We build handling cells that load machine tools and pack parts, and they run two shifts a day.
We need our own six-axis industrial robot arm with a hollow wrist. Its control cabinet is a separate project.

1. Payload 10 kg; reach 1,420 mm from the base axis to the wrist centre.
2. Load moments of 22 N m about the forearm's roll axis, 22 N m about the wrist's bend axis and 9.8 N m about the flange axis. The elbow also carries 120 N of valves.
3. Speed of at least 170 deg/s on the three main axes, 350 deg/s on forearm roll and wrist bend, and 500 deg/s at the flange.
4. Travel of at least 300 degrees at the base, 340 in forearm roll, and 120 each way in wrist bend with tool cables fitted.
5. Repeatability within 0.1 mm.
6. Mass of 150 kg at most, for our floors and hoists.
7. The last 300 mm behind the tool face, held straight, must pass a gap 200 mm wide.
8. A 30 mm bundle of tool cables and hoses runs from the elbow through the wrist. Eight inputs, eight outputs and a 6 mm air line are available at the elbow.
9. Existing pedestals: four M16 bolts on a 240 mm square, with locating edges 143 mm from the base axis.
10. Existing grippers: 62 h7 spigot, 8.5 mm long; eight M4 threads on a 56 mm circle; one 4 H7 dowel hole on that circle, 22.5 degrees from a thread.
11. Three-phase 200 V, 1 kW on average. When power fails, the arm must not drop or lose its position.
12. IP54; forearm and wrist IP67.
13. After a full-speed run into a base end stop, only cheap parts need renewal. The wrist can be exchanged in the cell without rewiring the arm.
14. 1,500 a year, at a works cost of about 8,000 dollars without the cabinet.

We machine, weld, paint and assemble. Suppliers nearby offer moulding, printing, forging, stamping, every usual kind of casting, extrusion, sheet metal, gears, electronics and catalogue drives.

The designer's answer:

## What full stretch asks of the joints

I split the reach into a 150 mm shoulder offset, a 600 mm lower arm and a forearm 640 mm long, set 200 mm above the elbow axis: 150 + 600 + √(640² + 200²) = 1,420 mm. I number the axes J1 to J6 from the base.

The 22 N m wrist moment puts a 10 kg load 22 / 98.1 = 0.224 m beyond the wrist centre.

- **J2:** payload 98.1 N × 1.494 m = 147 N m; valves 120 × 0.62 = 74; moving links, estimated at 42 kg, 412 N × 0.69 m = 284. The total is about 505 N m.
- **J3:** payload 98.1 × 0.894 = 88 N m; about 30 kg of links, 294 N × 0.30 m = 88. With the valves' small lever, that is about 180 N m.
- **J4:** 22 N m, plus about 12 kg of forearm centred some 50 mm off the axis, 118 N × 0.05 m = 6, so about 28 N m.
- **J5:** its own 22 N m plus the reaction of J6 through a bevel pair, 9.8 × 38/34 = 11, and about 1 for the head's own weight, so 34 N m.

One arcminute of lost motion at J1 moves the wrist 0.41 mm, so the main axes need reducers with very little play.

## Keeping the middle of the arm free

| Choice | Taken | Alternative | Why it loses |
|---|---|---|---|
| J1 drive | Motor 100 mm beside the axis, hollow reducer | Coaxial motor | It blocks the way of the 36 mm cable bundle |
| J2 gravity | Motor and reducer alone | Spring balancer | 505 N m is within the 600 N m rating; a balancer adds mass and cost |
| Wrist | One beam beside the axis | Fork with a drive in each cheek | The beam reaches 108 mm from the axis; a second one as deep would make 216 mm, over the 200 mm gap |
| Wrist gearing | Hypoid pairs | Precision coaxial reducers | For J5 and J6 they still need an angle drive, and three more would strain the cost aim |

The wrist motors lie one behind the other inside the forearm, beside the tool conduit. Across beam and head the wrist measures about 154 mm.

## Torque and speed, axis by axis

J1 to J3 use bought cycloidal reducers, whose main bearings also carry the links. Motors come in three sizes, and one small size serves J4 to J6, which helps cost.

| Axis | Motor | Ratio | Rated at joint | Needed | Speed available |
|---|---|---|---|---|---|
| J1 | 8 N m, 4,000 rpm | 108.9 | 490 N m | acceleration | 220 deg/s |
| J2 | 8 N m, 4,000 rpm | 121 | 600 | 505 | 198 |
| J3 | 2 N m, 5,000 rpm | 126 | 200 | 180 | 238 |
| J4 | 0.75 N m, 5,000 rpm | 71.6 | 32 | 28 | 419 |
| J5 | as J4 | 73.3 | 35 | 34 | 409 |
| J6 | as J4 | 32.5 | 10.2 | 9.8 | 922 |

The ratings allow for gear losses, or for what the gearing bears where that is less. I set the speeds of J1 to J5 a little lower, at 210, 190, 210, 400 and 400 deg/s, and that of J6 at 600, because J5 takes part of its motor's speed.

J5 turns the J6 gearing with it: at the 350 deg/s asked for, that costs the flange 350 × 38/34 = 391 deg/s. With the 18 and 24 teeth that J5 has, J6 would get a ratio of 47.7 and keep only 629 − 391 = 238 deg/s of the 500 needed. So the J6 motor drives its shaft through 22 and 20 teeth, and the flange keeps 922 − 391 = 531 deg/s. The price is torque: the 15 N m of the slower gears becomes 15 × 32.5 / 47.7 = 10.2, still above 9.8.

The links are clamped to the reducers by friction. At J2, sixteen M6 screws on a 151 mm circle, at 9.5 kN each and a friction of 0.15, hold 16 × 9,500 × 0.15 × 0.0755 = 1,720 N m against a 1,500 N m peak. On the turret's side nine M10 on an 88 mm circle, at 27 kN, hold 9 × 27,000 × 0.15 × 0.044 = 1,600 N m. At a friction of 0.12 they hold only 1,380 and 1,280, so neither joint is shown to bear the peak: stronger screws or friction shims must be worked out before release.

The forearm turns on two 90 × 115 × 13 bearings with centres 33 mm apart. A static moment of about 110 N m loads the rear one with 110 / 0.033 = 3.3 kN and the front one, which also takes the weight, with about 3.6 kN. Each is rated at 20 kN.

Each motor has a spring-applied brake. At J2 it holds 12 × 121 = 1,450 N m before losses. Four C cells keep the encoders counting turns with the power off.

## Light above the shoulder, heavy below

Base and turret are cast iron: stiff, cheap, and close to the J1 axis. Beyond J2 the links are aluminium; iron has about 2.7 times the density and would use up the margins in torque and mass. The lower arm's middle is about a 106 × 69 mm box with 7 mm walls. As a plain box, I ≈ 3.3 × 10⁶ mm⁴, and 1,500 N m gives 1,500,000 × 53 / 3,300,000 = 24 MPa. Sand-cast A356-T6 yields at about 165 MPa, but the bevelled corners, cable trough and three 40 mm holes aren't in this sum; fatigue there has still to be worked out.

| Pieces | Material | Process | What it asks of the shape |
|---|---|---|---|
| Base, turret | Cast iron | Sand casting, milling | Raised pads for machined faces |
| Lower arm, elbow, forearm, wrist beam, head | A356 | Sand casting, milling | Lower arm, elbow and forearm have cored rooms, with openings for the cores; beam and head are cast solid and bored |
| Rear cover, motor flanges and shields | A356 | Gravity die casting, turning | 2 degrees of draft |
| Motor housings, motor bridge | 6063-T6 | Extrusion, machining | Constant section |
| Wrist plate, J6 gear case, motor plates | 6061-T6 | Milling | Pocket corners to suit cutters |
| Motor shafts, J4 spindle, J5 hub | C45 | Turning, grinding | Outer bearing seats ground in one holding |
| Spur gears | 16MnCr5 | Hobbing, case-hardening, grinding | Hobs need run-out |
| Tool flange, nose ring, stop pin | 42CrMo4 | Turning | Mostly round features |
| Most covers and brackets | DC01 | Laser cutting, bending | Reliefs at the bends |
| Encoder caps | PBT-GF30 | Injection moulding | Drafted walls |

At 1,500 a year, sand cores form the hollow links without the cost of large permanent dies. The twelve motor ends come in six patterns, on average 3,000 a year of each, and justify small dies.

Hypoid and bevel pairs are bought lapped and matched. Shims set their mesh, so the castings need not hold gear depth to hundredths.

## A stop that is meant to bend

At full speed the stretched, loaded arm holds about 500 J, an estimate. A rigid stop would pass that blow into the reducer and castings. I screw an S355 block under the turret; its tongue meets a 24 mm pin in the base at about 170.3 degrees, just past the end of travel.

The tongue is 18 mm wide and 26 mm deep. S355 of this thickness yields at 345 MPa, so its plastic moment is 26 × 18² / 4 × 345 = 727 N m, reached at about 25 kN on a 29 mm lever. The drive's peak gives only 1,225 / 0.125 = 9.8 kN. Absorbing 500 J takes about 500 / 727 = 0.69 rad of bending, less with strain hardening. Two M10 screws release the bent block. J2 and J3 stop on screwed buffers.

## Cables that twist instead of dragging

The harness rises through a 49 mm bore at J1. Its free length of 590 mm twists by 170 / 0.59 = 288 degrees a metre. It then loops past J2 and J3, with both ends of each moving span held.

At J4 a 48 mm pipe lies inside the 65 mm spindle bore. The 8.5 mm space round it takes the two 6.5 mm wrist leads; the tool conduit slides inside the pipe. Tool cables and motor leads therefore don't rub on each other. The conduit is 43 mm over its ribs and 39.8 mm between them, which leaves room for its wall round a 30 mm bundle.

## Building it, and changing a wrist

1. Build the motors on the bench.
2. Fit cable tube and J1 reducer to the base, then the input gear, turret and J1 motor.
3. Screw both reducers to the lower arm; add arm, J2 motor, elbow and J3 motor.
4. Fit the J4 spindle and gears, then forearm, wrist leads and J4 motor.
5. Build the wrist with both its motors, slide it into the forearm and connect its plug; add the head.
6. Lay the harness, fit covers and conduit, fill with grease and oil, and set the zeros by the marks.

To exchange a wrist, take off the conduit guard and clamp, draw the tool cables and conduit out of the head, open the forearm hatch, pull the plug and remove four M5 screws. Two dowels locate the replacement.

## Verdict against the brief

- **Payload, moments, elbow load:** met by static torque at J2 to J4; motor heating and gear life over two shifts are to be tested. J5 has only 1 N m in hand and J6 only 0.4, J4 about 4 and J3 about 20. Slightly higher gear losses than I allowed for would use up what J5 and J6 have, so the torque of both must be measured before release.
- **Reach:** met, 1,420 mm.
- **Speed:** met for each axis alone, and at the flange in combined moves: with J5 at the 350 deg/s asked for, the flange has 531 deg/s. With J5 at its full 400 deg/s it has 922 − 400 × 38/34 ≈ 475, so the controller must hold J5 to 377 deg/s when the flange needs 500. The fast J6 hypoid pair must be tested for heat.
- **Travel:** met, 340 and 380 degrees, and 140 each way in wrist bend. The conduit sets that last limit; without it J5 has 190 each way.
- **Repeatability:** to be tested. The J1 spur pair's 0.24 mm of backlash alone frees the wrist by 0.24 / 77 / 32.54 × 1,420 = 0.14 mm, so its teeth must be ground to a closer fit first.
- **Mass:** met by estimate, about 130 kg of the 150 allowed.
- **Gap:** met, about 154 mm.
- **Tool bundle, signals, air:** met for room, and for connections by a 24-pole socket and a 6 mm air port; the bundle's life as the wrist bends and twists is to be tested.
- **Pedestal:** met. The bolts fit 18 mm holes on the 240 mm square, and the front and left edges of the feet are milled to 143 mm. As cast they could stray by a millimetre or more, too much to locate the arm by; so the pattern leaves an allowance there, at the cost of one more cut.
- **Gripper face:** met in size: 62 mm spigot, 8.5 mm long; eight M4 on 56 mm; 4 mm dowel hole 22.5 degrees from a thread. The drawing must give the spigot's h7.
- **Supply:** 200 V met; 1 kW average to be tested.
- **Power failure:** brakes and counting encoders provided; to be tested.
- **Sealing:** to be tested.
- **Crash:** to be tested. As it hardens, the tongue may pass 40 kN, or 5,000 N m about J1, mostly through the J2 reducer's main bearing; check that against its moment limit first. The links have no dowels at the reducers, so a slip would mean setting the zeros again.
- **Wrist exchange:** met, with one plug. The joint needs fresh sealant, and J5 and J6 must be zeroed again, because the plug also carries the cells' feed to their encoders.
- **Volume:** the processes suit 1,500 a year.
- **Cost:** not costed; parts and labour must be priced against the 8,000 dollars. The shared small motor, hypoid wrist, sand-cast links and missing balancer serve it.

design.py (build123d, millimetres) builds the pieces and their assembly, and ends with product, the parts list, where each made piece names the folder of its shop programs. Its other words: bodies: what moves as one, the first standing still; joins: how the copies of a body hold; joints: a tree, each at 0 in the pose drawn; couples: gears, screws, belts and cables; cables: drawn only; order: each copy with the way it comes from, and how far; show: about six seconds of the product at work; stands: false if it is held, hung or bolted down; mounted: what a wall, door or bench holds; yearly: how many are made in a year; spec: the ratings, loads, sizes and flows of such a product; drives: what moves each axis; tools: tool points with their payload. Part 1 of 6:

FILE: design.py
"""Six-axis industrial robot arm with a hollow wrist: 10 kg payload, 1420 mm reach.

Each link is drawn upright in its own frame: x forward, y to the robot's left, z up.
"""

import functools
import math
from collections import defaultdict, namedtuple
from contextlib import contextmanager
from types import SimpleNamespace as Sizes

from build123d import *


# ---------------------------------------------------------------- axes
J2_X, J2_Z = 150, 450
ARM_LENGTH = 600
J4_Z = 200
FOREARM_LENGTH = 640
FLANGE_X = 100
POSE = {"J1": 0, "J2": -51, "J3": 63, "J4": 0, "J5": 79, "J6": 0}
TRAVEL = {"J1": (-170, 170), "J2": (-90, 160), "J3": (-200, 90), "J4": (-190, 190), "J5": (-190, 190), "J6": (-360, 360)}
# J5 has its whole range; with the conduit in use the controller keeps it within 140 degrees each way

# ---------------------------------------------------------------- standard parts
Thread = namedtuple("Thread", "pitch head key clear sink")
THREAD = {3: Thread(0.5, 5.5, 2.5, 3.4, 6), 4: Thread(0.7, 7, 3, 4.5, 8), 5: Thread(0.8, 8.5, 4, 5.5, 9.5),
          6: Thread(1, 10, 5, 6.6, 11), 8: Thread(1.25, 13, 6, 9, 14), 10: Thread(1.5, 16, 8, 11, 18), 12: Thread(1.75, 18, 10, 13.5, 20)}  # ISO 4762, ISO 273
Ring = namedtuple("Ring", "bore outer width")
BEARING = {"698": Ring(8, 19, 6), "6800": Ring(10, 19, 5), "6900": Ring(10, 22, 6), "6002": Ring(15, 32, 9), "6003": Ring(17, 35, 10), "6005": Ring(25, 47, 12),
           "7902": Ring(15, 28, 7), "7002": Ring(15, 32, 9), "7804": Ring(20, 32, 7), "30202": Ring(15, 35, 11.75),
           "J1": Ring(65, 85, 10), "J4": Ring(90, 115, 13), "J5": Ring(60, 76, 8), "J6": Ring(55, 68, 7)}
SEAL = {"J1": Ring(55, 72, 8), "J4 front": Ring(100, 120, 8), "J4 rear": Ring(70, 85, 8), "J5": Ring(64, 72, 4), "J6": Ring(62, 68, 4),
        "J6 rear": Ring(52, 57, 4), "J6 shaft": Ring(10, 14, 3)}  # those of J5 and J6 are slim ones, made to order
Key = namedtuple("Key", "width length shaft hub edge")  # DIN 6885: the keyway's depth in shaft and hub, and the key's chamfer
KEY = {2: Key(2, 8, 1.2, 1, 0.2), 4: Key(4, 10, 2.5, 1.8, 0.2), 5: Key(5, 16, 3, 2.3, 0.3), 6: Key(6, 20, 3.5, 2.8, 0.3)}
CORD, GLAND_WIDTH, GLAND_DEPTH = 2, 2.7, 1.55  # O-rings in a step round a pilot
SLIM_CORD, GROOVE_WIDTH, GROOVE_DEPTH = 1.5, 2, 1.15  # O-rings in a groove
THIN_CORD, CRUSH = 1, 1.45  # O-rings in the chamfer of a bore
SEALING_RING = {10: Ring(10.2, 14, 1), 16: Ring(16.2, 20, 1.5)}  # DIN 7603, under the plugs
TOOTHED = {4: Ring(4.3, 8, 0.5), 5: Ring(5.3, 10, 0.6)}  # DIN 6798 A, where the protective earth passes
SHIM, SHIM_STEP, SHIM_BORE = 0.5, 0.01, {28: 20, 32: 22, 35: 30}  # a pair of shims, picked at assembly, sets a gear's depth and its bearings' preload
SET_SHIM, SHIM_STRIP, SHIM_PLAY = 1, 1.5, 0.4  # ground shims, stocked from 0.5 to 1.4 in steps of 0.01 and picked at assembly; the strip they come from
RING_SLIP = 0.01  # ISO 286 G6, for an outer ring that slides in its seat
SLIM_SLIP = 0.015  # ISO 286 g5, for the slim crossed roller bearing, whose rollers a press fit would squeeze
FOAM_T, FOAM_FITTED = 2, 1.3  # the gaskets under sheet covers
GASKET_T, GASKET_FITTED = 1, 0.8  # those of nitrile
PORT_SEAL = {12: Ring(12.2, 18, GASKET_T), 20: Ring(20.2, 28, GASKET_T)}  # under the air ports and round sockets
CLIP_W, CLIP_BAND, CLIP_TAB, CLIP_REACH = 15, 2.5, 2, 11  # DIN 3016, lined with rubber; the reach is from its bore to its screw
MARK_D, MARK_DEPTH = 2.5, 0.6  # a pair of marks meets at each axis's zero and tells the motor's turn; the encoder gives the angle within it
LIP_SQUEEZE = 0.14  # of a seal's section
LEAD_IN = 0.5
PILOT_PLAY, LARGE_PILOT_PLAY, KEY_FIT, DOWEL_SLIP = 0.04, 0.08, 0.02, 4.05  # the second from a diameter of 100
DRILL_POINT, MARK_POINT = 140, 118
SEAT, SLIP_SEAT = LEAD_IN, 0  # mark a bore that is finished to H7, with a lead-in or without
CENTRE = (0, 0)
BACKLASH = 0.06  # times the module
Hypoid = namedtuple("Hypoid", "starts teeth lead depth")  # a lead under 0 is left-handed
HYPOID = {"J4": Hypoid(2, 46, 8.4, 2.4), "J5": Hypoid(1, 55, -2.6, 1.5), "J6": Hypoid(1, 30, 2.9, 1.7)}
HYPOID_CREST, HYPOID_FLANK, HYPOID_CLEAR, HYPOID_ROOT = 0.26, 20, 0.25, 0.35  # the crest as a part of the pitch, and last the radius in a pinion's root
LAPPED_PLAY = 0.004  # the most that the shims leave at each flank of the hypoid and bevel pairs
PLUG_M, PLUG_PITCH, TAPER_PLUG, GREASE_WAY = 10, 1, 8, 6  # oil and grease plugs, a taper plug's length, and the bore behind it
GLASS_M, GLASS_PITCH = 16, 1.5
PORT_PLAY, AIR_TUBE, CLINCH_HOLE = 0.4, 6, 5.4
LOCK_NUT = {20: (24, 3), 12: (15, 2.5)}  # across flats, height
# Each duty has a coupling thread of its own, so that no plug fits another's socket
POWER = Sizes(name="Large", m=20, pitch=1.5, thread=7, collar=32, collar_h=8, nose=24, nose_h=14, nut=31, reach=50, elbow=27, tail=42)
SIGNAL = Sizes(name="Small", m=12, pitch=1, thread=5, collar=17, collar_h=4, nose=12, nose_h=7, nut=18, reach=25, elbow=17, tail=24)
HYBRID = Sizes(name="Medium", m=16, pitch=1, thread=6, collar=21, collar_h=5, nose=17, nose_h=9, nut=22, reach=31, elbow=19, tail=26)
BRAKE = Sizes(name="Brake", m=10, pitch=1, thread=5, collar=15, collar_h=4, nose=10, nose_h=7, nut=15, reach=25, elbow=15, tail=24)
CONNECTORS = {s.name: s for s in (POWER, HYBRID, BRAKE, SIGNAL)}
LEAD = Sizes(m=8, pitch=1, thread=4.5, length=20, width=13, height=10, d=6.5)  # the small motors' sealed outlet, and its cable

# ---------------------------------------------------------------- servo motors: z = 0 is the flange's face
LARGE = Sizes(name="Large", across=130, corner=83, flange=14, circle=145, screw=8, pilot=110, pilot_h=5, spigot=4, length=156, shield=8,
              tie=5, tie_r=63.5, tie_length=145, tie_sink=5, bore=110, stator=115, gap=80, stack=(75, 125), winding=7,
              seal=Ring(25, 40, 7), front="6005", rear="6003", collar=31, brake_seat=22, rotor_seat=20,
              end=19, shoulder=12, tip=45, key=6, end_screw=6, brake=103, brake_h=43, brake_circle=90, brake_screw=5, brake_length=50, brake_key=6,
              seams=(52, 112), seam_pilot=116, sockets=((POWER, 131), (BRAKE, 28)), torque=8, holding=12, rpm=4000, amps=11, grams=(1900, 750, 1700, 1350, 160))
MEDIUM = Sizes(name="Medium", across=90, corner=57, flange=12, circle=100, screw=5, pilot=80, pilot_h=5, spigot=3, length=124, shield=8,
               tie=4, tie_r=41, tie_length=115, tie_sink=4, bore=68, stator=70, gap=44, stack=(56, 96), winding=6,
               seal=Ring(15, 26, 7), front="6002", rear="6900", collar=20, brake_seat=17, rotor_seat=14,
               end=14, shoulder=8, tip=32, key=5, end_screw=5, brake=66, brake_h=29, brake_circle=56, brake_screw=4, brake_length=35, brake_key=5,
               sockets=((HYBRID, 101), ), torque=2, holding=3, rpm=5000, amps=4.5, grams=(600, 260, 400, 480, 60))
SMALL = Sizes(name="Small", across=60, corner=39, flange=8, circle=70, screw=4, pilot=50, pilot_h=5, spigot=3, length=98, shield=6,
              tie=3, tie_r=28.7, tie_length=95, tie_sink=0, bore=46, stator=50, gap=30, stack=(46, 78), winding=5,
              seal=Ring(10, 18, 5), front="6800", rear="698", collar=14, brake_seat=12, rotor_seat=10,
              end=8, shoulder=8, tip=20.5, key=2, end_screw=3, brake=44, brake_h=25, brake_circle=37, brake_screw=3, brake_length=30, brake_key=4,
              sockets=((LEAD, 83), ), torque=0.75, holding=1, rpm=5000, amps=3, grams=(275, 120, 160, 190, 22))
AIR_GAP, BOND = 0.6, 0.04
BRAKE_PLATE, BRAKE_DISC, BRAKE_PLAY, BRAKE_FIT = 3, 4, 0.3, 0.04
FLOAT, WAVE_FREE, WAVE_T = 2, 3, 0.3  # the rear bearing floats on a wave spring: its fitted and free height, and its strip
MAGNET_D, MAGNET_H, MAGNET_TOP, SHAFT_TOP = 6, 2.5, 4.8, -1.5  # above the rear shield
HOLDER_D, HOLDER_STEM, HOLDER_PLAY = 8, (4, 6), 0.05
LEAD_HOLE, LEAD_HOLE_D, TAG_T = (20.5, 0), 5.5, 0.8  # the small encoder's way through the shield, and the earth tag
BOARD_D, BOARD_T, BOARD_Z, BOARD_HOLES = 40, 1.6, 7, [(0, 16), (0, -16)]
BOARD_SCREW, BOARD_SCREW_L, BOARD_PILOT = 2.2, 6.5, 1.7
CAP = Sizes(height=32, foot=88, foot_h=9, notch=29.5, base=79, top=74, wall=2.5, ear=(25, 39.5), nose=45, nose_w=34, socket_z=18, rib=1.6, rib_pitch=8.6, rib_reach=46)
SMALL_CAP = Sizes(height=18, base=47, wall=2, ear_r=26.7, ear_h=3, nose=29.6, nose_w=15.6, nose_h=12)  # the nose gives room to the board's plug
CAP_DRAFT, DIE_DRAFT, SHUT_OFF = (math.tan(math.radians(angle)) for angle in (1, 2, 3.5))  # as slopes

# ---------------------------------------------------------------- cycloidal reducers: z = 0 is the carrier's face
REDUCER = {
    "J1": Sizes(ratio=32.54, rated=490, peak=1225, case=222, body=222, flange=7, face=68, spigot=182, spigot_h=5, carrier=150, length=71, pins=52,
                crank_r=56, crank=16, spur=42, spur_h=8, bore=58, circle=118, screw=10, case_circle=208, case_screw=8, grams=(6900, 5200, 750, 230, 650)),
    "J2": Sizes(ratio=121, rated=600, peak=1500, case=164, body=138, flange=29, face=48, spigot=134, spigot_h=16, carrier=112, length=64, pins=40,
                crank_r=36, crank=14, spur=54, spur_h=8, bore=34, circle=88, screw=10, case_circle=151, case_screw=6, grams=(2700, 2600, 400, 230, 230)),
    "J3": Sizes(ratio=126, rated=245, peak=612, case=128, body=106, flange=27, face=43, spigot=104, spigot_h=12, carrier=86, length=57, pins=36,
                crank_r=27, crank=11, spur=40, spur_h=6, bore=26, circle=62, screw=8, case_circle=117, case_screw=5, grams=(1500, 1500, 220, 110, 110))}
CARRIER_RECESS, CARRIER_STEP, CASE_START, ECCENTRIC = 5, 8, 7, 1.2
CASE_ANGLES = {"J1": [45, 135, 165, 195, 225, 255, 285, 315], "J2": [22.5 * k + 11.25 for k in range(16)], "J3": [30 * k + 15 for k in range(12)]}
CARRIER_ANGLES = [120 * k + 60 + a for k in range(3) for a in (-29, 0, 29)]

# ---------------------------------------------------------------- base
BASE_H, BASE_WALL, BASE_DECK = 217, 8, 20
DECK_SINK = 1.5  # the spot faces under the J1 reducer's screws
BASE_REAR, BASE_FRONT, BASE_WAIST = -95, 134, 30
BASE_FOOT, BASE_TOP = (120, 120), (96, 104)  # the round front's reach and half the width
FOOT_H, FOOT_SEAT, FOOT_PITCH, FOOT_HOLE, FOOT_SINK = 20, 15, 240, 18, 26
FOOT_NEAR, FOOT_DATUM, FOOT_RELIEF = -140, 143, 5
PANEL_T, PANEL_W, PANEL_Z = 4, 186, (28, 206)
PANEL_SCREWS = [(y, z) for y in (-85, 85) for z in (36, 117, 198)]
MAIN_SOCKET = Sizes(at=(-54, 122), size=(43, 140), hole=(32, 108), screws=(32, 130), height=29)
USER_SOCKET = Sizes(at=(47, 154), size=(43, 82), hole=(32, 50), screws=(32, 70), height=29)
BATTERY = Sizes(at=(38, 76), size=(74, 68), hole=(56, 56), screws=(65, 58), height=10, depth=58)
AIR_PORTS, ROUND_SOCKET, BASE_TIE = [(-14, 73), (-14, 107)], (-4, 170), (84, 160)
FUSE_AT, EARTH_AT = (-33, 47), (-14, 137)  # on the plate's inner face
LUG_T, LUG_MOUTH = 2, (17, 2.6)  # an earth lug's palm, and where its wire enters
J1_STOP_X, J1_PIN = 125, Sizes(d=24, height=16, depth=48, press=0.03, wall=10, pull=8)
J1_BLOCK = Sizes(x=-126, thick=26, tip=220, half=9, root=6.5, ear=18, screws=36, dowel=12)
BUFFER_D, BUFFER_H, BUFFER_M, BUFFER_STUD = 24, 20, 12, 16
PANEL_WINDOW = (-76, 76, PANEL_Z[0] + 12, PANEL_Z[1] - 12)
FLOOR_Z, FLOOR_T, FLOOR_HOLE, FLOOR_CIRCLE, FLOOR_COVER = 7, 8, 140, 153, 166
BASE_EARTH_X, BASE_EARTH_AT = -80, (-24, 186)
BUNDLE_D, BASE_CLIP_X, BASE_CLIP_AT = 36, 40, (-60, 100)  # all that passes J1, and its clip beside the main socket
J1_LOOP = [(120, -60, 100), (190, 30, 0), (35, 205, -30), (-130, 50, 115), (0, 0, 110), (0, 0, 205)]  # the poles of its loose turn from there to the tube
BOOT = Sizes(neck=40, skirt=67, wall=3, roof=(5.5, 8.5), squeeze=0.5, grip=0.3)  # over the tube
FLOOR_DRAIN = 8
J1_DRAIN_AT, J1_DRAIN_Z, J1_DRAIN_RING = (-22, -38), 205, 8  # under the reducer
TUBE_BORE, TUBE_FLANGE, TUBE_FLANGE_H = 49, 68, 4

# ---------------------------------------------------------------- turret
TURRET_Z, TURRET_TOP, TURRET_R = 280, 338, 122
J1_MOTOR_AT, J1_MOTOR_Z, J1_PAD_T = (0, 100), 357, 12
J1_MODULE, J1_PINION, J1_WHEEL = 2, 23, 77
J1_WHEEL_Z, J1_WHEEL_H, J1_WHEEL_BORE, J1_WHEEL_CIRCLE, J1_BEARING_Z = 301, 10, 70, 84, 318
J2_MOTOR_Y, J2_WALL_Y, J2_WELL = -7, -40, 16
HOOP_TOP, HOOP_HALF, HOOP_WALL, HOOP_Y = 534, 80, 9, 22
LUG_X, LUG_Y, LUG_Z = 52, 133, 293
EYE_PAD_Z, EYE_HOLES, REAR_EYE, REAR_BLOCK_Z = 543, [(190, -24), (163, -24)], (-124, 22), 321
J1_PLUG_Y, J1_PLUG_Z = 139, 304
J1_VENT, J1_VENT_SINK, PLUG_FACE = (41, -48), 2, 16
J2_STOP_R, J2_STOP_Y, J2_STOP_LUG = 100, -60, (85, 116)
J2_INLET_Y = -18
BRACKET_T, BRACKET_CLIP_Z, BRACKET_HOLES = 3, 16.5, [(19, 11), (31, 11)]
J2_LUG, J2_LUG_R, J2_LUG_Y = 27, (86, 114), -62  # half its angle, its radii, its face
HOOD_TOP, HOOD_Y, HOOD_X, HOOD_T = 502, (-40, 30), (36, -66, -96), 3
HOOD_SCREWS = [(x, -52) for x in (-30, -4, 22)]
SHEET, SHEET_RADIUS = 2, 2

# ---------------------------------------------------------------- lower arm: z runs from J2 to J3
ARM_J2_Y, ARM_J3_Y, ARM_WALL = -83, -100, 7
ARM_ROWS = [(0, 83, -86, -134), (30, 83, -86, -143), (80, 76, -86, -158), (200, 53, -125, -194), (480, 53, -125, -194),
            (518, 57, -111, -194), (540, 62, -103, -183), (575, 66, -103, -167), (600, 66, -103, -155)]  # z, half width, inner and outer y
ARM_BEVEL = (17, 20)
ARM_HOLES, ARM_HOLE_D = (164, 298, 432), 40
J3_LUG, J3_LUG_R, J3_STOP_R, J3_STOP_Y = 18, (79, 108), 95, -66  # half its angle, its radii
TROUGH_W, TROUGH_DEPTH = 40, 24
ARM_COVER_W, ARM_COVER_Z, ARM_COVER_GAP = 72, (130, 560), 2
ARM_COVER_SCREWS = [(x, z) for x in (-28, 28) for z in (222, 496)]
ARM_EARTH_AT = (-5, 350)  # in the trough
TIES, TIE_HALF, TIE_HOLE, TIE_BAND = [(0, 255), (0, 465)], 16.2, 6.5, (4.8, 1.3)
HUB_VENTS = {"J2": (0, -36), "J3": (0, ARM_LENGTH + 32)}

# ---------------------------------------------------------------- elbow: the origin is on J3
J3_MOTOR_Y, J3_WALL_Y, J3_WELL, J3_BARREL = -33, -62, 14, 114
J3_INLET_Y, J3_MARK_ANGLE = -43, 13
ELBOW_CLIP_D, ELBOW_CLIP_AT = 25, (138, 46)
PIPE_D, PIPE_WALL, PIPE_END, PIPE_PLAY = 48, 1, 204, 0.1  # through J4, between the conduit and the wrist's leads
LEADS_ANGLE, LEADS_DEPTH = 215, 6.2  # the leads lie in a channel of the rear cover, which meets their circle round the pipe at that angle
LEADS_CHANNEL = (23.6, 37, -63, 0)  # outward and along
LEAD_CLAMP = [(50, -38), (50, 20), (20, 50), (-20, 50), (-50, 20), (-50, -20), (-20, -50), (8, -50), (20, -38)]
LEAD_CLAMP_SCREWS = [(43, -30), (0, -43.5), (-43.5, 0), (0, 43.5)]
LEADS_BOW = [(96, 28, 115), (143, 28, 60), (148, 24, -14), (199, 34, -55), (256, 29, 5), (257, 22, 107), (302, 33.7, 130.7)]  # x, radius and angle of its poles: the slack for J4
LEADS_WRAPS = [[(27.3, 0, 215), (27.3, 0, 205), (27.3, 1.5, 145), (27.3, 17.5, 126.5)],
               [(33.8, 0, 215), (33.8, 0, 160), (33, 0, 157), (27, 0, 130), (27.3, 17.5, 109.5)]]  # radius, rise and angle of the poles from the channel to the strap
STRAP = Sizes(x=93.5, width=4.8, thick=1.2, angle=118, spread=8.5)  # ties the leads to the pipe, where the bow begins
HOUSING_X, HOUSING_ACROSS, HOUSING_NOSE, HOUSING_PAD = (80, 142, 187), 172, 134, 90.5  # rear, ridge, front
HOUSING_ROOM, COVER_T, COVER_PILOT = 156, 7, 146
SEAT_Z, SEAT_T, SEAT_Y = 68, 14, 45
SEAT_HOLES = [(x, y) for x in (-28, 22) for y in (-25, 25)]
SEAT_SIDE_HOLES = [(-33, 61), (17, 61)]
PAD_HOLES = [(x, y) for x in (90, 134) for y in (-25, 25)]
GLASS_AT, SIDE_PAD_Y, SIDE_HOLES = (128, 228), 88, [(95, 225), (95, 175)]
GEARBOX_Z, GEAR_ROOM, MOTOR_PLATE = 76, 14, 12
GEARBOX = [(56, -20), (80, -44), (150, -44), (178, -20), (178, 30), (150, 60), (72, 60), (56, 44)]
GEARBOX_SCREWS = [(85, -37), (146, -37), (171, -10), (171, 24), (148, 53), (77, 53)]
GEARBOX_GROOVE = [(66.5, -15.5), (85, -32), (149.5, -32), (166, -9), (166, 25), (137, 53.5), (86, 53.5), (66.5, 29.5)]
J4_FILLER, J4_DRAIN, GEARBOX_FRONT, PLUG_SINK = (112, 0), (8, 88.5), 181, 4
J4_MOTOR_AT, J4_PINION_AT, J4_WHEEL = (88, 8), (123, 20), 56
J4_REAR_BEARING, J4_FRONT_BEARING, SPINDLE_BORE, SPINDLE_CIRCLE = 131, 164, 65, 80
J4_RING, J4_RING_X, J4_PINION_HEAD, J4_PRELOAD = (104, 138), (103, 115.5), 14.5, 0.02
J4_PINION_ROOM = 3  # between the pinion's teeth and the cast wall
KEEPER_D, KEEPER_T, KEEPER_CIRCLE, KEEPER_SCREWS = 52, 2.5, 43, 6  # under the J4 pinion's bearings
GUARD_Y, GUARD_SCREWS = 70, [(88, 88), (118, 88)]
GUARD_SOCKET, GUARD_AIR = (128, 22), (111, -16)
GUARD_POST, GUARD_POST_LENGTH = (113, -33), 80
BOX_X, BOX_Y, BOX_Z = (94, 184), 130, (79, 156)
BOX_SCREWS, BOX_SOCKET, BOX_TIE = [(105, 145), (173, 90)], (109, 101), (110, 136)
SLEEVE_D = 36
HARNESS_D, HOOD_HOLE, HOOD_GROMMET, BOX_HOLE, BOX_GROMMET = 18, (-18, 415), 60, (142, 120), 16
BOX_CABLE, BOX_GASKET_W = 5, 5
GROMMETS = {HOOD_GROMMET: (HOOD_T, 52), BOX_GROMMET: (SHEET, BOX_CABLE - BOOT.grip)}  # the hole: the sheet, and the bore
BUNDLE = {"harness": (HARNESS_D, 0, -9), "J1 power": (10, -5.5, 5), "J2 power": (10, 5.5, 5), "J1 brake": (6, -14.3, 2.4), "J2 brake": (6, 14.3, 2.4),
          "J1 encoder": (6, -3.5, 14), "J2 encoder": (6, 3.5, 14), "user": (6, -12.3, -4.5), "air": (AIR_TUBE, 12.3, -4.5), "earth": (4, 11.9, -10.6)}  # diameter and place in the J1 tube
SPLITTER_X, SPLITTER_Y, SPLITTER_H, SPLITTER_SCREWS = (124, 160), (-28, 62), 26, [(152, -20), (152, 38)]

# ---------------------------------------------------------------- forearm: the origin is on the J4 axis, above J3
FOREARM_X, FOREARM_HALF, FOREARM_WALL = (188, 346, 501), 50, 4.7  # root, end of the tunnel, front
FOREARM_ROWS = [(188, 56, 80, 44, 56), (218, 52, 92, 66, 54), (281, 46, 106, 92, 51), (346, 42, 108, 97, 50)]  # x, left side, right side, right edge of the top, half height
FOREARM_INNER, EAR_T = 24.5, 12
ROOT_T, ROOT_PILOT, ROOT_RING = 17, 71, 92
GUARD_END, GUARD_END_Y, GUARD_SCREW = 412, 35, (7, 21)  # the screws: from the seam, and up the bevel
HATCH_T, HATCH_X, HATCH_HALF, HATCH_SCREWS = 1.5, (347, 500), 47.5, [(x, way * z) for x, z in ((352, 12), (405, 42.5), (482, 42.5)) for way in (-1, 1)]
HATCH_WINDOW = [(357, -31, 8), (474, -31, 8), (474, 31, 8), (398, 31, 4), (389, 40.5, 4), (351, 40.5, 2), (351, 20.5, 2), (357, 17, 2)]
TUNNEL_Y, ROOM_PLAY, ROOM_HALF, ROOM_OUTER = -24, 2, 46, -102  # the cored room of the wrist's motors
BUSHING_AT, BUSHING_SIZE, BUSHING_WALL, BUSHING_SLOPE, BUSHING_PITCH = (312, 25.5), (40, 17), 4, 22, 7
CONDUIT_D, CONDUIT_RIB, CONDUIT_PITCH = 43, 1.6, 4.5
CONDUIT_WAY = [(73, 0, 0), (215, 0, 0), (290, 0, 0), (355, 2, 9), (420, 1, 23), (500, 0, 31), (562, 0, 24), (604, 0, 9)]

# ---------------------------------------------------------------- wrist: the origin is its centre; points across it are (y, z)
BEAM_X, BEAM_NOSE, BEAM_INNER, BEAM_OUTER = -127, 52, -47.5, -108
BEAM_LEAN, BEAM_CHEEK_Y, BEAM_COVER, BEAM_COVER_T, BEAM_ROOM = 13, -87.4, (105, 99), 8, 91
WRIST_POCKET = [(-45, -44), (-76, -44), (-101.5, -20), (-101.5, 8), (-90, 37), (-62, 39), (-45, 20)]
INNER_SCREWS, OUTER_SCREWS = [(-31, z) for z in (-44, 44)], [(-93.5, z) for z in (-44.5, 44.5)]
WRIST_DOWELS, PLATE_SCREWS = [(-99, -34), (-99, 34)], [(-34, -28), (-34, 22)]
WRIST_KEEPER = [(-100.5, -19.5), (-100.5, 8), (-89.5, 36), (-62.5, 38), (-51, 25), (-51, -14), (-68, -21), (-76, -42.5)]
WRIST_KEEPER_T, WRIST_KEEPER_SCREWS = 4, [(-95.5, 4.5), (-56.5, 23.5), (-60, -9.5), (-79, -33)]
J5_MOTOR_AT, J6_MOTOR_AT, DRIVE_SHAFT_AT = (-60, 8), (-60, -8), (-60, -29)
J5_PINION_AT, J6_PINION_AT = (-76.8, 20.6), (-82.4, -12.2)
WRIST_MODULE, MOTOR_PINION, WRIST_WHEEL, J6_WHEEL = 1, 18, 24, 32
J6_MOTOR_PINION, J6_SHAFT_WHEEL = 22, 20  # a faster pair, because J5 takes part of the J6 motor's speed
GEAR_FACE, GEAR_HUB = 8, 5
BEVEL_MODULE, BEVEL_TEETH, BEVEL_TOE = 2, (38, 34), 0.88  # the toe as a part of the cone's length
J5_RING, J5_RING_BORE, J6_RING, WRIST_PINION_HEAD, PINION_FRONT = (62, 82), 38, (38, 52), 14, -52
J5_BEARING_Y, J5_RING_CIRCLE, J5_CLAMP_CIRCLE, J5_NIP = -53, 49, 83.6, 0.2  # both rings stand proud by the nip, and are clamped
GEAR_CASE_T, GEAR_CASE_ROOM, CASE_DOWELS = 24, 13, [(-34.5, -22), (-85.5, -22)]
CASE_FOOT = [(-79, -44), (-41, -44), (-30, -33), (-30, 17), (-35, 22), (-85, 22)]
BRIDGE, BRIDGE_TIES, BRIDGE_DOWELS = 120, [(-42.5, -37.5), (-77.5, -37.5), (-95.5, -6.5)], [(-46, -29.5), (-95.5, -16.5)]
BRIDGE_SECTION = [(-100, -1.5), (-100, -23), (-79, -44), (-41, -44), (-31, -34), (-31, -23.5), (-53.5, -23.5), (-53.5, -35.5, 5), (-66.5, -35.5, 5), (-66.5, -23.5), (-85, -23.5), (-91, -17.5), (-91, -1.5)]
WRIST_SOCKET = Sizes(at=(-272.5, -52), width=31, height=17, length=20, plug=18, shroud=6, jack=5.9, foot=3, screws=[(-4.5, -24), (7.5, -24)])  # its mating face
WRIST_POLES = [Sizes(x=-5.65, columns=4, rows=3, pitch=4.2, pin=1.6, size=(17.3, 13.6)), Sizes(x=11.55, columns=2, rows=6, pitch=2, pin=0.6, size=(5.5, 13.6))]  # power, signal
IDLER_SHOULDER, IDLER_HUB, IDLER_SPLINE = 64.5, 10.5, (13, 16, 3.5)  # from the wrist's centre; ISO 14 spline 6 x 13 x 16
IDLER_TIP = IDLER_SHOULDER + IDLER_HUB - 0.3
HEAD_ACROSS, HEAD_Y, HEAD_SCREW_R, HEAD_SINK = 100, (-25, -41), 48.5, 3
HEAD_RING, HEAD_RING_X, HEAD_BORE, HEAD_BOSS, HEAD_BOSS_X = 91, (28, 63), 71, 62, 22
HEAD_PILOT, HEAD_JOINT_RING, HEAD_FLOOR_X, HEAD_FLOOR_Y = 80, 85, 31.5, -28  # the floors clear the bevel gears' tips
HEAD_NECK, HEAD_STEP_X, HEAD_LUG_X, HEAD_LUG, HEAD_LUG_SCREWS = 82, 50, 24, (18, 14), [(-17.5, -39.5), (-17.5, 39.5)]
NOSE_D, NOSE_X, NOSE_CIRCLE, NOSE_COLLAR, NOSE_COLLAR_H = 86, 88.5, 78, 91, 6
J6_BEARING_X, J6_REAR_BEARING_X, J6_REAR_SEAL_X, LINER_X, LINER_PRESS = 78, 59, 42, (23.5, 42.5), 0.04
BEVEL_SEAT, BEVEL_SEAT_X, BEVEL_PRESS, DOG_W, DOG_H = 53.5, (45, 52.5), 0.06, 8, 3
J6_THREAD, J6_PITCH, J6_THREAD_END, J6_NUT = 55, 1, 60.5, (63, 6)  # the nut's diameter and height
TOOL_SPIGOT, TOOL_STEP, TOOL_BORE, TOOL_CIRCLE, TOOL_DEPTH, TOOL_DOWEL = 62, 8.5, 50, 56, 6, 4
CLAMP_T, CLAMP_SCREWS = 1.5, [(32, 21), (39, 11), (39, -11), (32, -21)]


# ================================================================ sketching and features
Cut = namedtuple("Cut", "kind side points sizes")
cuts = []  # the features of the piece in hand, in the order of its design


def piece(make):
    """Builds a piece once, and keeps the list of its features with it."""
    @functools.wraps(make)
    @functools.cache
    def made():
        cuts.clear()
        part = make()
        made.cuts = list(cuts)
        return part
    return made


def note(kind, side=None, points=(), **sizes):
    cuts.append(Cut(kind, side, list(points), Sizes(**sizes)))


class Side:
    """A plane square to an axis, and the way it looks. A point on it is its two other coordinates, in the order x, y, z."""

    def __init__(self, way, level, lean=None):
        self.way, self.level, self.lean = way, level, lean
        self.axis, self.sign = "XYZ".index(way[1]), 1 if way[0] == "+" else -1
        self.normal = self.point(CENTRE, -1) - self.point(CENTRE)

    def point(self, at, depth=0):
        xyz = list(at[:2])
        xyz.insert(self.axis, self.level - self.sign * depth)
        return (self.lean * Pos(*xyz)).position if self.lean else Vector(*xyz)

    def place(self, at=CENTRE, depth=0, towards=(1, 0)):
        return Plane(self.point(at, depth), x_dir=self.point(towards) - self.point(CENTRE), z_dir=self.normal).location

    def down(self, depth):
        return Side(self.way, self.level - self.sign * depth, self.lean)

    def back(self, depth=0):
        """The plane that far in, looking the other way."""
        return Side("+-"[self.sign > 0] + self.way[1], self.level - self.sign * depth, self.lean)


def polar(r, angle, at=CENTRE):
    return at[0] + r * math.cos(math.radians(angle)), at[1] + r * math.sin(math.radians(angle))


def circle_of(d, angles, at=CENTRE):
    """Points on a bolt circle: at the given angles, or so many, evenly spaced astride the axes."""
    if isinstance(angles, int):
        angles = [360 * (k + 0.5) / angles for k in range(angles)]
    return [polar(d / 2, a, at) for a in angles]


def octagon(across, at=CENTRE, corner=None):
    """A square with its corners cut off at that distance from the middle."""
    half = across / 2
    flat = (corner or half) * math.sqrt(2) - half
    quarter = [(half, flat), (flat, half)]
    return [(at[0] + u, at[1] + v) for u, v in quarter + [(-v, u) for u, v in quarter] + [(-u, -v) for u, v in quarter] + [(v, -u) for u, v in quarter]]


def oblong(u0, u1, v0, v1):
    return [(u0, v0), (u1, v0), (u1, v1), (u0, v1)]


def about(at, size):
    return oblong(at[0] - size[0] / 2, at[0] + size[0] / 2, at[1] - size[1] / 2, at[1] + size[1] / 2)


def mirrored(half, axis=1):
    """A whole outline from the half that lies on one side of an axis."""
    return half + [tuple(-c if k == axis else c for k, c in enumerate(p)) for p in reversed(half)]


def rounded(points, radii):
    """A flat face through the points, each corner rounded by its radius."""
    edges, ends = [], []
    for before, p, after, r in zip(points[-1:] + points, points, points[1:] + points[:1], radii):
        a, b = (before - p).normalized(), (after - p).normalized()
        half = math.radians(a.get_angle(b)) / 2
        ends.append((p + a * r / math.tan(half), p + (a + b).normalized() * (r / math.sin(half) - r), p + b * r / math.tan(half)) if r else (p, None, p))
    for (start, middle, end), following in zip(ends, ends[1:] + ends[:1]):
        if middle is not None:
            edges.append(Edge.make_three_point_arc(start, middle, end))
        if (following[0] - end).length > 1e-6:
            edges.append(Edge.make_line(end, following[0]))
    return Face(Wire(edges))


def outline(side, corners, r=0):
    """The sketch of an outline on a side; a corner's third number is its own radius."""
    return rounded([side.point(c) for c in corners], [c[2] if len(c) > 2 else r for c in corners])


def prism(side, corners, depth, r=0, mode=Mode.ADD):
    extrude(outline(side, corners, r), amount=depth, dir=-side.normal, mode=mode)


def skin(way, rows, r=0, mode=Mode.ADD):
    """A loft through outlines, given as (level, corners)."""
    loft([outline(Side(way, level), corners, r) for level, corners in rows], ruled=True, mode=mode)


def spun(profile, arc=360):
    """The solid of revolution about z of (r, z) corners; a third number rounds one."""
    return Solid.revolve(outline(Side("+Y", 0), profile), arc, Axis.Z)


def rounds(side, points, profile, mode=Mode.ADD):
    """Round bosses or holes from (r, depth) corners, on the side's points."""
    one = spun([(p[0], -p[1], *p[2:]) for p in profile])
    add([side.place(at) * one for at in points], mode=mode)


def barrel(side, points, d, depth, mode=Mode.ADD, edge=0):
    rounds(side, points, [(0, 0), (d / 2, 0, edge), (d / 2, depth), (0, depth)], mode)


def blend(builder, r):
    """Rounds the corners in which the last feature meets the piece."""
    fillet(builder.edges(Select.NEW), r)


def as_cast(part):
    """All that follows is machined."""
    note("cast", shape=part)


def plate(side, corners, thickness, r=0):
    """A milled plate of that outline."""
    prism(side, corners, thickness, r)
    note("plate", side, outline=outline(side, corners, r), thickness=thickness)


def faced(side):
    """The faces on this side are machined flat."""
    note("face", side)


def spigot(side, d, height, at=CENTRE):
    """A machined pilot that stands on the side."""
    rounds(side, [at], [(0, 0), (d / 2, 0), (d / 2, LEAD_IN - height), (d / 2 - LEAD_IN, -height), (0, -height)])
    note("spigot", side, [at], d=d, height=height)


def bored(side, at, *steps):
    """A stepped bore: (diameter, depth) from the side, the widest first. A third number makes it a seat, with that chamfer."""
    profile, top = [(0, 0)], 0
    for d, depth, *seat in steps:
        profile += [(d / 2 + seat[0], top), (d / 2, top + seat[0]), (d / 2, depth)] if any(seat) else [(d / 2, top), (d / 2, depth)]
        top = depth
    rounds(side, [at], profile + [(0, top)], Mode.SUBTRACT)
    note("bore", side, [at], steps=steps)


def pilot(d):
    """What slides into a bore of that size."""
    return d - (LARGE_PILOT_PLAY if d > 100 else PILOT_PLAY)


def journal(ring):
    """For a bearing's inner ring: ISO 286 k5, or m5 on the smallest."""
    return ring.bore + (0.01 if ring.bore > 8 else 0.008)


def seat_of(ring):
    """For an outer ring that is pressed: ISO 286 N7."""
    return ring.outer - (0.02 if ring.outer > 50 else 0.01)


def gland(d):
    """The step round a pilot that holds its O-ring."""
    return d + 2 * GLAND_WIDTH, GLAND_DEPTH


def cone_of(d, point=DRILL_POINT):
    return d / 2 / math.tan(math.radians(point / 2))


def drilled(side, points, d, depth, flat=False):
    rounds(side, points, [(0, 0), (d / 2, 0), (d / 2, depth), (0, depth + (0 if flat else cone_of(d)))], Mode.SUBTRACT)
    note("drill", side, points, d=d, depth=depth, flat=flat)


def cleared(side, points, m, depth, sink=0):
    """Clearance holes for screws, counterbored so deep."""
    if sink:
        drilled(side, points, THREAD[m].sink, sink, flat=True)
    drilled(side, points, THREAD[m].clear, depth + 0.5)


def tapped(side, points, m, depth, pitch=None):
    pitch = pitch or THREAD[m].pitch
    core, hole = round(m - pitch, 1) if pitch != 1.25 else 6.8, depth + 2 * pitch
    rounds(side, points, [(0, 0), (m / 2, 0), (m / 2, depth), (core / 2, depth), (core / 2, hole), (0, hole + cone_of(core))], Mode.SUBTRACT)
    note("tap", side, points, m=m, pitch=pitch, depth=depth, core=core, hole=hole)


def reamed(side, points, d, depth):
    core, hole = round(d) - 0.2, depth + 0.8
    rounds(side, points, [(0, 0), (d / 2, 0), (d / 2, depth), (core / 2, depth), (core / 2, hole), (0, hole + cone_of(core))], Mode.SUBTRACT)
    note("ream", side, points, d=d, depth=depth, core=core, hole=hole)


def pocketed(side, corners, depth, r):
    prism(side, corners, depth, r, Mode.SUBTRACT)
    note("pocket", side, outline=outline(side, corners, r), depth=depth, r=r)


def round_way(side, bore):
    """The middle of the groove for an O-ring of that bore."""
    return Wire.make_circle((bore + SLIM_CORD) / 2, Plane(side.place()))


def grooved(side, way):
    """An O-ring's groove along a closed way."""
    inner, outer = sorted((Face(way.offset_2d(by * GROOVE_WIDTH / 2)) for by in (1, -1)), key=lambda face: face.area)
    extrude(outer - inner, amount=GROOVE_DEPTH, dir=-side.normal, mode=Mode.SUBTRACT)
    note("groove", side, way=way, width=GROOVE_WIDTH, depth=GROOVE_DEPTH)


def plug_seat(side, at, sink, depth):
    """A spot face and the thread for an oil or grease plug."""
    drilled(side, [at], PLUG_FACE, sink, flat=True)
    tapped(side.down(sink), [at], PLUG_M, depth, PLUG_PITCH)


def grease_port(side, at, length):
    """The thread for a taper plug, and the bore from it to the grease."""
    tapped(side, [at], PLUG_M, TAPER_PLUG + 2, PLUG_PITCH)
    drilled(side, [at], GREASE_WAY, length)


def marked(side, at):
    """A zero mark, spotted through a jig that sits in the axis's bore."""
    rounds(side, [at], [(0, 0), (MARK_D / 2, 0), (MARK_D / 2, MARK_DEPTH), (0, MARK_DEPTH + cone_of(MARK_D, MARK_POINT))], Mode.SUBTRACT)
    note("mark", side, [at], d=MARK_D, depth=MARK_DEPTH)


def threaded(d, pitch, z0, z1, inside=False):
    """A thread that the lathe cuts."""
    note("thread", d=d, pitch=pitch, span=(z0, z1), inside=inside)


def gasket(corners, window, screws=(), d=0, thickness=FOAM_T):
    """A flat gasket on z = 0; its window is an outline or a diameter."""
    top = Side("+Z", thickness)
    with BuildPart() as sheet:
        prism(top, corners, thickness)
        if isinstance(window, list):
            prism(top, window, thickness, mode=Mode.SUBTRACT)
        else:
            barrel(top, [CENTRE], window, thickness, Mode.SUBTRACT)
        if screws:
            barrel(top, screws, d, thickness, Mode.SUBTRACT)
    note("die cut", corners=corners, window=window, screws=screws, d=d, thickness=thickness)
    return sheet.part

def ground_shim(bore, outer, circle, m, thickness=SET_SHIM):
    """A flat ring on z = 0 for eight screws, cut from strip and ground on both faces."""
    with BuildPart() as ring:
        with BuildSketch() as flat:
            Circle(outer / 2)
            Circle((bore + SHIM_PLAY) / 2, mode=Mode.SUBTRACT)
            with Locations(*circle_of(circle, 8)):
                Circle(THREAD[m].clear / 2, mode=Mode.SUBTRACT)
        extrude(amount=thickness)
    note("sheet", thickness=SHIM_STRIP, radius=0, normal=Vector(0, 0, 1), faces=[Pos(0, 0, (thickness + SHIM_STRIP) / 2) * flat.sketch.face()], folds=[])
    return ring.part


def cornered(corners, r):
    return [(*corner, r) for corner in corners]


def keyway(d, z, key):
    """A shaft's keyway on +x, with its middle at z."""
    side = Side("+X", d / 2)
    width = key.width - KEY_FIT
    prism(side, about((0, z), (width, key.length)), key.shaft, width / 2, Mode.SUBTRACT)
    note("keyway", side, [(0, z + way * (key.length - width) / 2) for way in (-1, 1)], width=width, depth=key.shaft)


def hub_keyway(d, z0, z1, key):
    prism(Side("+Z", z1), oblong(0, d / 2 + key.hub, -key.width / 2, key.width / 2), z1 - z0, mode=Mode.SUBTRACT)
    note("broach", width=key.width, to=d / 2 + key.hub, span=(z0, z1))


def stepped(start, steps, way, edge):
    """The (r, z) line along (diameter, up to z) steps, its sharp edges broken; way is 1 outside and -1 in a bore."""
    line, z = [], start
    for k, (d, end) in enumerate(steps):
        r = d / 2
        drops = [way * (d - steps[n][0]) / 2 if 0 <= n < len(steps) else 9 for n in (k - 1, k + 1)]
        first, last = (min(edge, drop / 2) if drop > 0.2 else 0 for drop in drops)
        line += [(r - way * first, z), (r, z + first)] if first else [(r, z)]
        line += [(r, end - last), (r - way * last, end)] if last else [(r, end)]
        z = end
    return line


def turned(start, outside, inside=(), edge=0.4):
    """A turned piece on the z axis, from its (diameter, up to z) steps."""
    outer, inner = stepped(start, outside, 1, edge), stepped(start, inside, -1, edge)
    revolve(outline(Side("+Y", 0), outer + (inner[::-1] or [(0, outer[-1][1]), (0, start)])), Axis.Z)
    note("turn", outer=outer, inner=inner)


def tooth_gap(module, count, backlash=BACKLASH):
    """The gap on +x between two involute teeth of 20 degrees."""
    pitch, pressure = module * count / 2, math.radians(20)
    base, root, tip = pitch * math.cos(pressure), pitch - 1.25 * module, pitch + 1.05 * module
    involute = lambda r: math.tan(math.acos(min(base / r, 1))) - math.acos(min(base / r, 1))
    half_gap = lambda r: math.degrees((math.pi / 2 + backlash) / count - involute(pitch) + involute(r))
    low = max(base, root + 0.3 * module)
    radii = [low + (tip - low) * k / 4 for k in range(5)]
    flanks = [[Vector(*polar(r, way * half_gap(r))) for r in radii] for way in (1, -1)]
    feet = [Vector(*polar(root, way * 0.6 * half_gap(low))) for way in (1, -1)]
    out = Vector(tip + module, 0)
    return Face(Wire([*(Edge.make_spline(f) for f in flanks), *Wire.make_polygon([flanks[0][0], *feet, flanks[1][0]], close=False).edges(),
                      *Wire.make_polygon([flanks[0][-1], out, flanks[1][-1]], close=False).edges()]))


def teeth(module, count, z0, z1):
    """Cuts the teeth into a blank; one stands on +x."""
    gap = Pos(0, 0, z0) * tooth_gap(module, count)
    space = Solid.extrude(gap, (0, 0, z1 - z0))
    add([space.rotate(Axis.Z, 360 * (k + 0.5) / count) for k in range(count)], mode=Mode.SUBTRACT)
    note("hob", module=module, count=count, span=(z0, z1))


Facet = namedtuple("Facet", "corners parent holes", defaults=(0, ()))
Fold = namedtuple("Fold", "parent start end out normal angle setback")


def folded(thickness, normal, *facets, radius=SHEET_RADIUS, edge=3):
    """A bent sheet, from the corners of its facets on one skin; the metal lies behind the first one's normal.

    A later facet begins with the two corners at which it leaves its parent. Its holes are (point, diameter), or lists of corners.
    """
    corners = [[Vector(p) for p in facet.corners] for facet in facets]
    middle = lambda points: sum(points, Vector()) / len(points)
    square = lambda v, e: (v - e * v.dot(e)).normalized()
    normals, folds = [Vector(normal).normalized()], []
    for facet, points in list(zip(facets, corners))[1:]:
        start, end, n = points[0], points[1], normals[facet.parent]
        along = (end - start).normalized()
        out, on = square(start - middle(corners[facet.parent]), along), square(middle(points) - start, along)
        angle = math.atan2(on.dot(n), on.dot(out))
        normals.append(n * math.cos(angle) - out * math.sin(angle))
        folds.append(Fold(facet.parent, start, end, out, n, angle, (radius + thickness * (angle < 0)) * math.tan(abs(angle) / 2)))
    faces = []
    for k, (facet, points, n) in enumerate(zip(facets, corners, normals)):
        limits = [(f, (f.start, -f.out, f.setback)) for f in folds if f.parent == k]
        if k:
            f = folds[k - 1]
            limits.append((f, (f.start, f.out * math.cos(f.angle) + f.normal * math.sin(f.angle), f.setback)))
        free = [edge if all(abs((p - at).dot(way)) > back + edge for _, (at, way, back) in limits) else 0 for p in points]
        face = rounded(points, free)
        for f, (at, way, back) in limits:
            along = (f.end - f.start).normalized() * 2 * (back + thickness)  # the bend's room, and a relief at each end
            a, b = f.start - along, f.end + along
            face -= rounded([a - way * thickness, b - way * thickness, b + way * back, a + way * back], [0] * 4)
        for hole in facet.holes:
            face -= rounded([Vector(p) for p in hole], [edge] * len(hole)) if isinstance(hole, list) else Face(Wire.make_circle(hole[1] / 2, Plane(hole[0], z_dir=n)))
        faces.append(face.face())
        extrude(faces[-1], amount=thickness, dir=-n)
    for f in folds:
        a, b = f.start - f.out * f.setback, f.end - f.out * f.setback
        section = Face(Wire.make_polygon([a, b, b - f.normal * thickness, a - f.normal * thickness]))
        centre = a + f.normal * (radius if f.angle > 0 else -radius - thickness)
        add(Solid.revolve(section, math.degrees(abs(f.angle)), Axis(centre, f.out.cross(f.normal) * math.copysign(1, f.angle))))
    note("sheet", thickness=thickness, radius=radius, normal=normals[0], faces=faces, folds=folds)


def flat_sheet(side, corners, thickness, holes=()):
    """A sheet without bends, whose corners have radii of their own; its holes are (point, diameter)."""
    face = outline(side, corners)
    for at, d in holes:
        face -= Face(Wire.make_circle(d / 2, Plane(at, z_dir=side.normal)))
    extrude(face.face(), amount=thickness, dir=-side.normal)
    note("sheet", thickness=thickness, radius=0, normal=side.normal, faces=[face.face()], folds=[])


def on(side, corners):
    return [side.point(c) for c in corners]


def holes_on(side, points, d):
    return [(side.point(at), d) for at in points]


def sheet_tapped(side, points, m, thickness, pitch=None):
    """Tapped right through a sheet."""
    tapped(side, points, m, thickness + 2 * (pitch or THREAD[m].pitch), pitch)


# ================================================================ servo motors
MOTOR_FACE = Side("-Z", 0)


def tie_holes(m):
    return circle_of(2 * m.tie_r, [22.5 + 90 * k for k in range(4)])


def brake_holes(m):
    return circle_of(m.brake_circle, (60, 180, 300))


def cap_holes(m):
    if m is SMALL:
        return circle_of(2 * SMALL_CAP.ear_r, (90, 270))
    return [(a * u, b * v) for u, v in (CAP.ear, CAP.ear[::-1]) for a in (1, -1) for b in (1, -1)]


def cross(across, notch, inset=0):
    """A square with a notch at each corner."""
    half, notch = across / 2 - inset, notch - inset
    quarter = [(half, notch, 5 - inset), (notch, notch, 3 + inset), (notch, half, 5 - inset)]
    return [(*polar(math.hypot(u, v), math.degrees(math.atan2(v, u)) + 90 * k), r) for k in range(4) for u, v, r in quarter]


def brake_level(m):
    return m.flange + m.spigot


def rear_bearing_level(m):
    return m.length - m.shield - m.spigot - FLOAT


def earth_hole(m):
    return polar(m.stator / 2 - 8, 50)


def end_key_level(m):
    return -(m.shoulder + m.tip) / 2


def brake_key_level(m):
    return brake_level(m) + BRAKE_PLATE + 2 + KEY[m.brake_key].length / 2


def motor_flange(m):
    back, ring = Side("+Z", m.flange), BEARING[m.front]
    with BuildPart() as flange:
        skin("+Z", [(z, octagon(m.across - 2 * z * DIE_DRAFT, corner=m.corner - z * DIE_DRAFT)) for z in (0, m.flange)], r=m.flange / 3)
        spigot(MOTOR_FACE, pilot(m.pilot), m.pilot_h)
        spigot(back, pilot(m.bore), m.spigot)
        as_cast(flange.part)
        for side in (MOTOR_FACE, MOTOR_FACE.down(-m.pilot_h), back, back.down(-m.spigot)):
            faced(side)
        bored(MOTOR_FACE.down(-m.pilot_h), CENTRE, (m.seal.outer, m.seal.width, SEAT))
        bored(back.down(-m.spigot), CENTRE, (seat_of(ring), ring.width, SEAT), (m.seal.outer - 3, brake_level(m) + m.pilot_h - m.seal.width))
        cleared(back, circle_of(m.circle, 4), m.screw, m.flange)
        tapped(back, tie_holes(m), m.tie, m.flange - (m.length - m.tie_sink - m.tie_length) + 1.6 * THREAD[m.tie].pitch)
        tapped(back.down(-m.spigot), brake_holes(m), m.brake_screw, m.brake_length - m.brake_h + 1.6 * THREAD[m.brake_screw].pitch)
    return flange.part


def motor_housing(m, front=None, rear=None):
    """A length of octagonal extrusion, bored for the stator. The large motor's has three: a pilot lines up the first two, and the stator the third."""
    front, rear = front or m.flange, rear or m.length - m.shield
    seam = m is LARGE and m.seams[0]
    bores = [(m.bore, rear - m.spigot), (m.seam_pilot, rear)] if rear == seam else [(m.bore, m.stack[0])] * (front < m.stack[0]) + [(m.stator, rear)]
    with BuildPart() as housing:
        with BuildSketch(Plane.XY.offset(front)) as section:
            add(outline(Side("+Z", 0), octagon(m.across), r=2))
            Circle(m.bore / 2 - 1, mode=Mode.SUBTRACT)
            with Locations(*tie_holes(m)):
                Circle(THREAD[m.tie].clear / 2 + 0.15, mode=Mode.SUBTRACT)
        extrude(amount=rear - front)
        if front == seam:
            spigot(Side("-Z", front), pilot(m.seam_pilot), m.spigot - 0.5)
            front -= m.spigot - 0.5
        inner = stepped(front, bores, -1, LEAD_IN)
        revolve(outline(Side("+Y", 0), [(0, front), *inner, (0, rear)]), Axis.Z, mode=Mode.SUBTRACT)
        note("extrusion", section=section.sketch_local, inner=inner)
        for socket, z in m.sockets:
            if front < z < rear:
                tapped(Side("+X", m.across / 2), [(0, z)], socket.m, (m.across - m.bore) / 2 + 2, socket.pitch)
    return housing.part


def motor_shield(m):
    top, under, ring = Side("+Z", m.length), Side("-Z", m.length - m.shield), BEARING[m.rear]
    inside = Side("-Z", rear_bearing_level(m))
    with BuildPart() as shield:
        rim = lambda inset: cross(m.across, CAP.notch + 1, inset) if m is MEDIUM else octagon(m.across - 2 * inset)
        skin("+Z", [(under.level + z, rim(z * DIE_DRAFT)) for z in (0, m.shield)], r=2)
        spigot(under, pilot(m.stator), m.spigot + FLOAT)
        as_cast(shield.part)
        for side in (top, under, inside):
            faced(side)
        bored(inside, CENTRE, (ring.outer + RING_SLIP, ring.width + FLOAT, SEAT), (ring.outer - 4, top.level - inside.level))
        tapped(inside, [earth_hole(m)], 3, 6.2)
        if m is SMALL:
            drilled(top, [LEAD_HOLE], LEAD_HOLE_D, top.level - inside.level + 0.5)
        cleared(top, tie_holes(m), m.tie, m.shield, sink=m.tie_sink)
        tapped(top, cap_holes(m), 3, 7 if m is SMALL else 5.8)
    return shield.part


def motor_shaft(m):
    front, rear, top = BEARING[m.front], BEARING[m.rear], m.length + SHAFT_TOP
    with BuildPart() as shaft:
        turned(-m.tip, [(m.end, -m.shoulder), (journal(front), brake_level(m)), (m.collar, brake_level(m) + BRAKE_PLATE + BRAKE_PLAY), (m.brake_seat, m.stack[0]),
                        (m.rotor_seat - BOND, rear_bearing_level(m)), (journal(rear), top)], edge=0.3)
        drilled(Side("+Z", top), [CENTRE], HOLDER_STEM[0] + HOLDER_PLAY, HOLDER_STEM[1] + 0.5, flat=True)
        tapped(Side("-Z", -m.tip), [CENTRE], m.end_screw, 2.8 * m.end_screw)
        keyway(m.end, end_key_level(m), KEY[m.key])
        keyway(m.brake_seat, brake_key_level(m), KEY[m.brake_key])
    return shaft.part


@piece
def make_magnet_holder():
    """Brass, so that the encoder magnet's field doesn't close through the steel shaft"""
    (stem, length), top = HOLDER_STEM, MAGNET_TOP - SHAFT_TOP
    with BuildPart() as holder:
        turned(-length, [(stem, 0), (HOLDER_D, top)], edge=0.3)
        drilled(Side("+Z", top), [CENTRE], MAGNET_D + HOLDER_PLAY, MAGNET_H, flat=True)
    return holder.part


def cap_body():
    """The large cap's outside, solid."""
    c = CAP
    with BuildPart(mode=Mode.PRIVATE) as body:
        skin("+Z", [(0, cross(c.foot, c.notch)), (c.foot_h, cross(c.foot, c.notch, c.foot_h * CAP_DRAFT))])
        skin("+Z", [(1, octagon(c.base)), (c.height - 1.5, octagon(c.top + 2)), (c.height, octagon(c.top))], r=3)
        skin("+Z", [(z, cap_nose(z)) for z in (0, c.height - 2)], r=2)
    return body.part


def cap_nose(z, inset=0):
    half = CAP.nose_w / 2 - z * CAP_DRAFT - inset
    return oblong(20, CAP.nose - z * CAP_DRAFT - 1.8 * inset, -half, half)


def cap_ribs():
    """A pair of ribs beside one screw at each corner."""
    c, ribs = CAP, []
    beside = (c.ear[0] - c.ear[1]) / math.sqrt(2)
    for v in (beside - c.rib_pitch / 2, beside + c.rib_pitch / 2):
        rows = [outline(Side("+Z", z), oblong(c.top / 2 - 2, reach, v - half, v + half))
                for z, reach, half in ((c.foot_h - 1, c.rib_reach, c.rib / 2 + 0.4), (c.height - 4, c.top / 2 + 2, c.rib / 2))]
        rib = Solid.make_loft([row.outer_wire() for row in rows], ruled=True)
        ribs += [rib.rotate(Axis.Z, 45 + 90 * k) for k in range(4)]
    return ribs


def small_cap_nose(inset=0):
    c = SMALL_CAP
    plan = lambda by: oblong(10, c.nose - by, by - c.nose_w / 2, c.nose_w / 2 - by)
    return [(z, plan(inset + z * DIE_DRAFT)) for z in (0, c.nose_h - inset)]


def small_cap_body():
    c, r = SMALL_CAP, SMALL_CAP.base / 2
    with BuildPart(mode=Mode.PRIVATE) as body:
        add(spun([(0, 0), (r, 0), (r - c.height * SHUT_OFF, c.height, 3), (0, c.height)]))
        skin("+Z", small_cap_nose(), r=3)
    return body.part


def board_bosses(roof):
    """Two bosses under a cap's roof, for the encoder board."""
    foot, taper = Side("-Z", BOARD_Z + BOARD_T), CAP_DRAFT * 0.6
    tall = roof - foot.level + 0.5
    rounds(foot, BOARD_HOLES, [(0, 0), (BOARD_SCREW, 0), (BOARD_SCREW + tall * taper, tall), (0, tall)])
    rounds(foot, BOARD_HOLES, [(0, 0), (BOARD_PILOT / 2, 0), (BOARD_PILOT / 2, BOARD_SCREW_L), (0, BOARD_SCREW_L)], Mode.SUBTRACT)


@piece
def make_encoder_cap():
    c, roof = CAP, CAP.height - CAP.wall
    with BuildPart() as cap:
        add(cap_body())
        add(cap_ribs())
        skin("+Z", [(-1, octagon(c.base - 2 * c.wall)), (roof, octagon(c.top + 2 - 2 * c.wall))], r=2, mode=Mode.SUBTRACT)
        skin("+Z", [(z, cap_nose(z, c.wall)) for z in (-1, roof - 2)], r=1.5, mode=Mode.SUBTRACT)
        skin("+Z", [(z, cross(c.foot, c.notch, c.wall + z * CAP_DRAFT)) for z in (-1, c.foot_h - c.wall)], mode=Mode.SUBTRACT)
        board_bosses(roof)
        r, slope = THREAD[3].clear / 2, c.foot_h * CAP_DRAFT
        rounds(MOTOR_FACE, cap_holes(LARGE), [(0, 0), (r + 1.8, 0), (r + 1.8 + slope, c.foot_h - 1), (0, c.foot_h - 1)])
        rounds(MOTOR_FACE, cap_holes(LARGE), [(0, 0), (r + slope, 0), (r, c.foot_h), (0, c.foot_h)], Mode.SUBTRACT)
        as_cast(cap.part)
        drilled(Side("+X", c.nose + 0.5), [(0, c.socket_z)], SIGNAL.collar + 1, 1.5, flat=True)
        tapped(Side("+X", c.nose - 1), [(0, c.socket_z)], SIGNAL.m, 7, SIGNAL.pitch)
    return cap.part


@piece
def make_small_encoder_cap():
    """Closed all round: its leads pass through the shield into the motor"""
    c, taper = SMALL_CAP, SHUT_OFF
    r, roof = c.base / 2, c.height - c.wall
    with BuildPart() as cap:
        add(small_cap_body())
        prism(Side("+Z", c.ear_h), about(CENTRE, (9, SMALL.across)), c.ear_h, r=3)
        add(spun([(0, 0), (r - c.wall, 0), (r - c.wall - roof * taper, roof, 1), (0, roof)]), mode=Mode.SUBTRACT)
        skin("+Z", small_cap_nose(c.wall), r=1, mode=Mode.SUBTRACT)
        board_bosses(roof)
        barrel(Side("+Z", c.ear_h), cap_holes(SMALL), THREAD[3].clear, c.ear_h, Mode.SUBTRACT)
        as_cast(cap.part)
    return cap.part


@piece
def make_encoder_board():
    """Magnetic angle chip, two magnetic latches that count turns on the cells, controller and line driver; its parts face the magnet"""
    with BuildPart() as board:
        with BuildSketch():
            Circle(BOARD_D / 2)
            with Locations(*BOARD_HOLES):
                Circle(BOARD_SCREW / 2 + 0.1, mode=Mode.SUBTRACT)
        extrude(amount=BOARD_T)
    return board.part


def sleeve(outer, bore, z0, z1, mode=Mode.ADD):
    add(spun(oblong(bore / 2, outer / 2, z0, z1)), mode=mode)
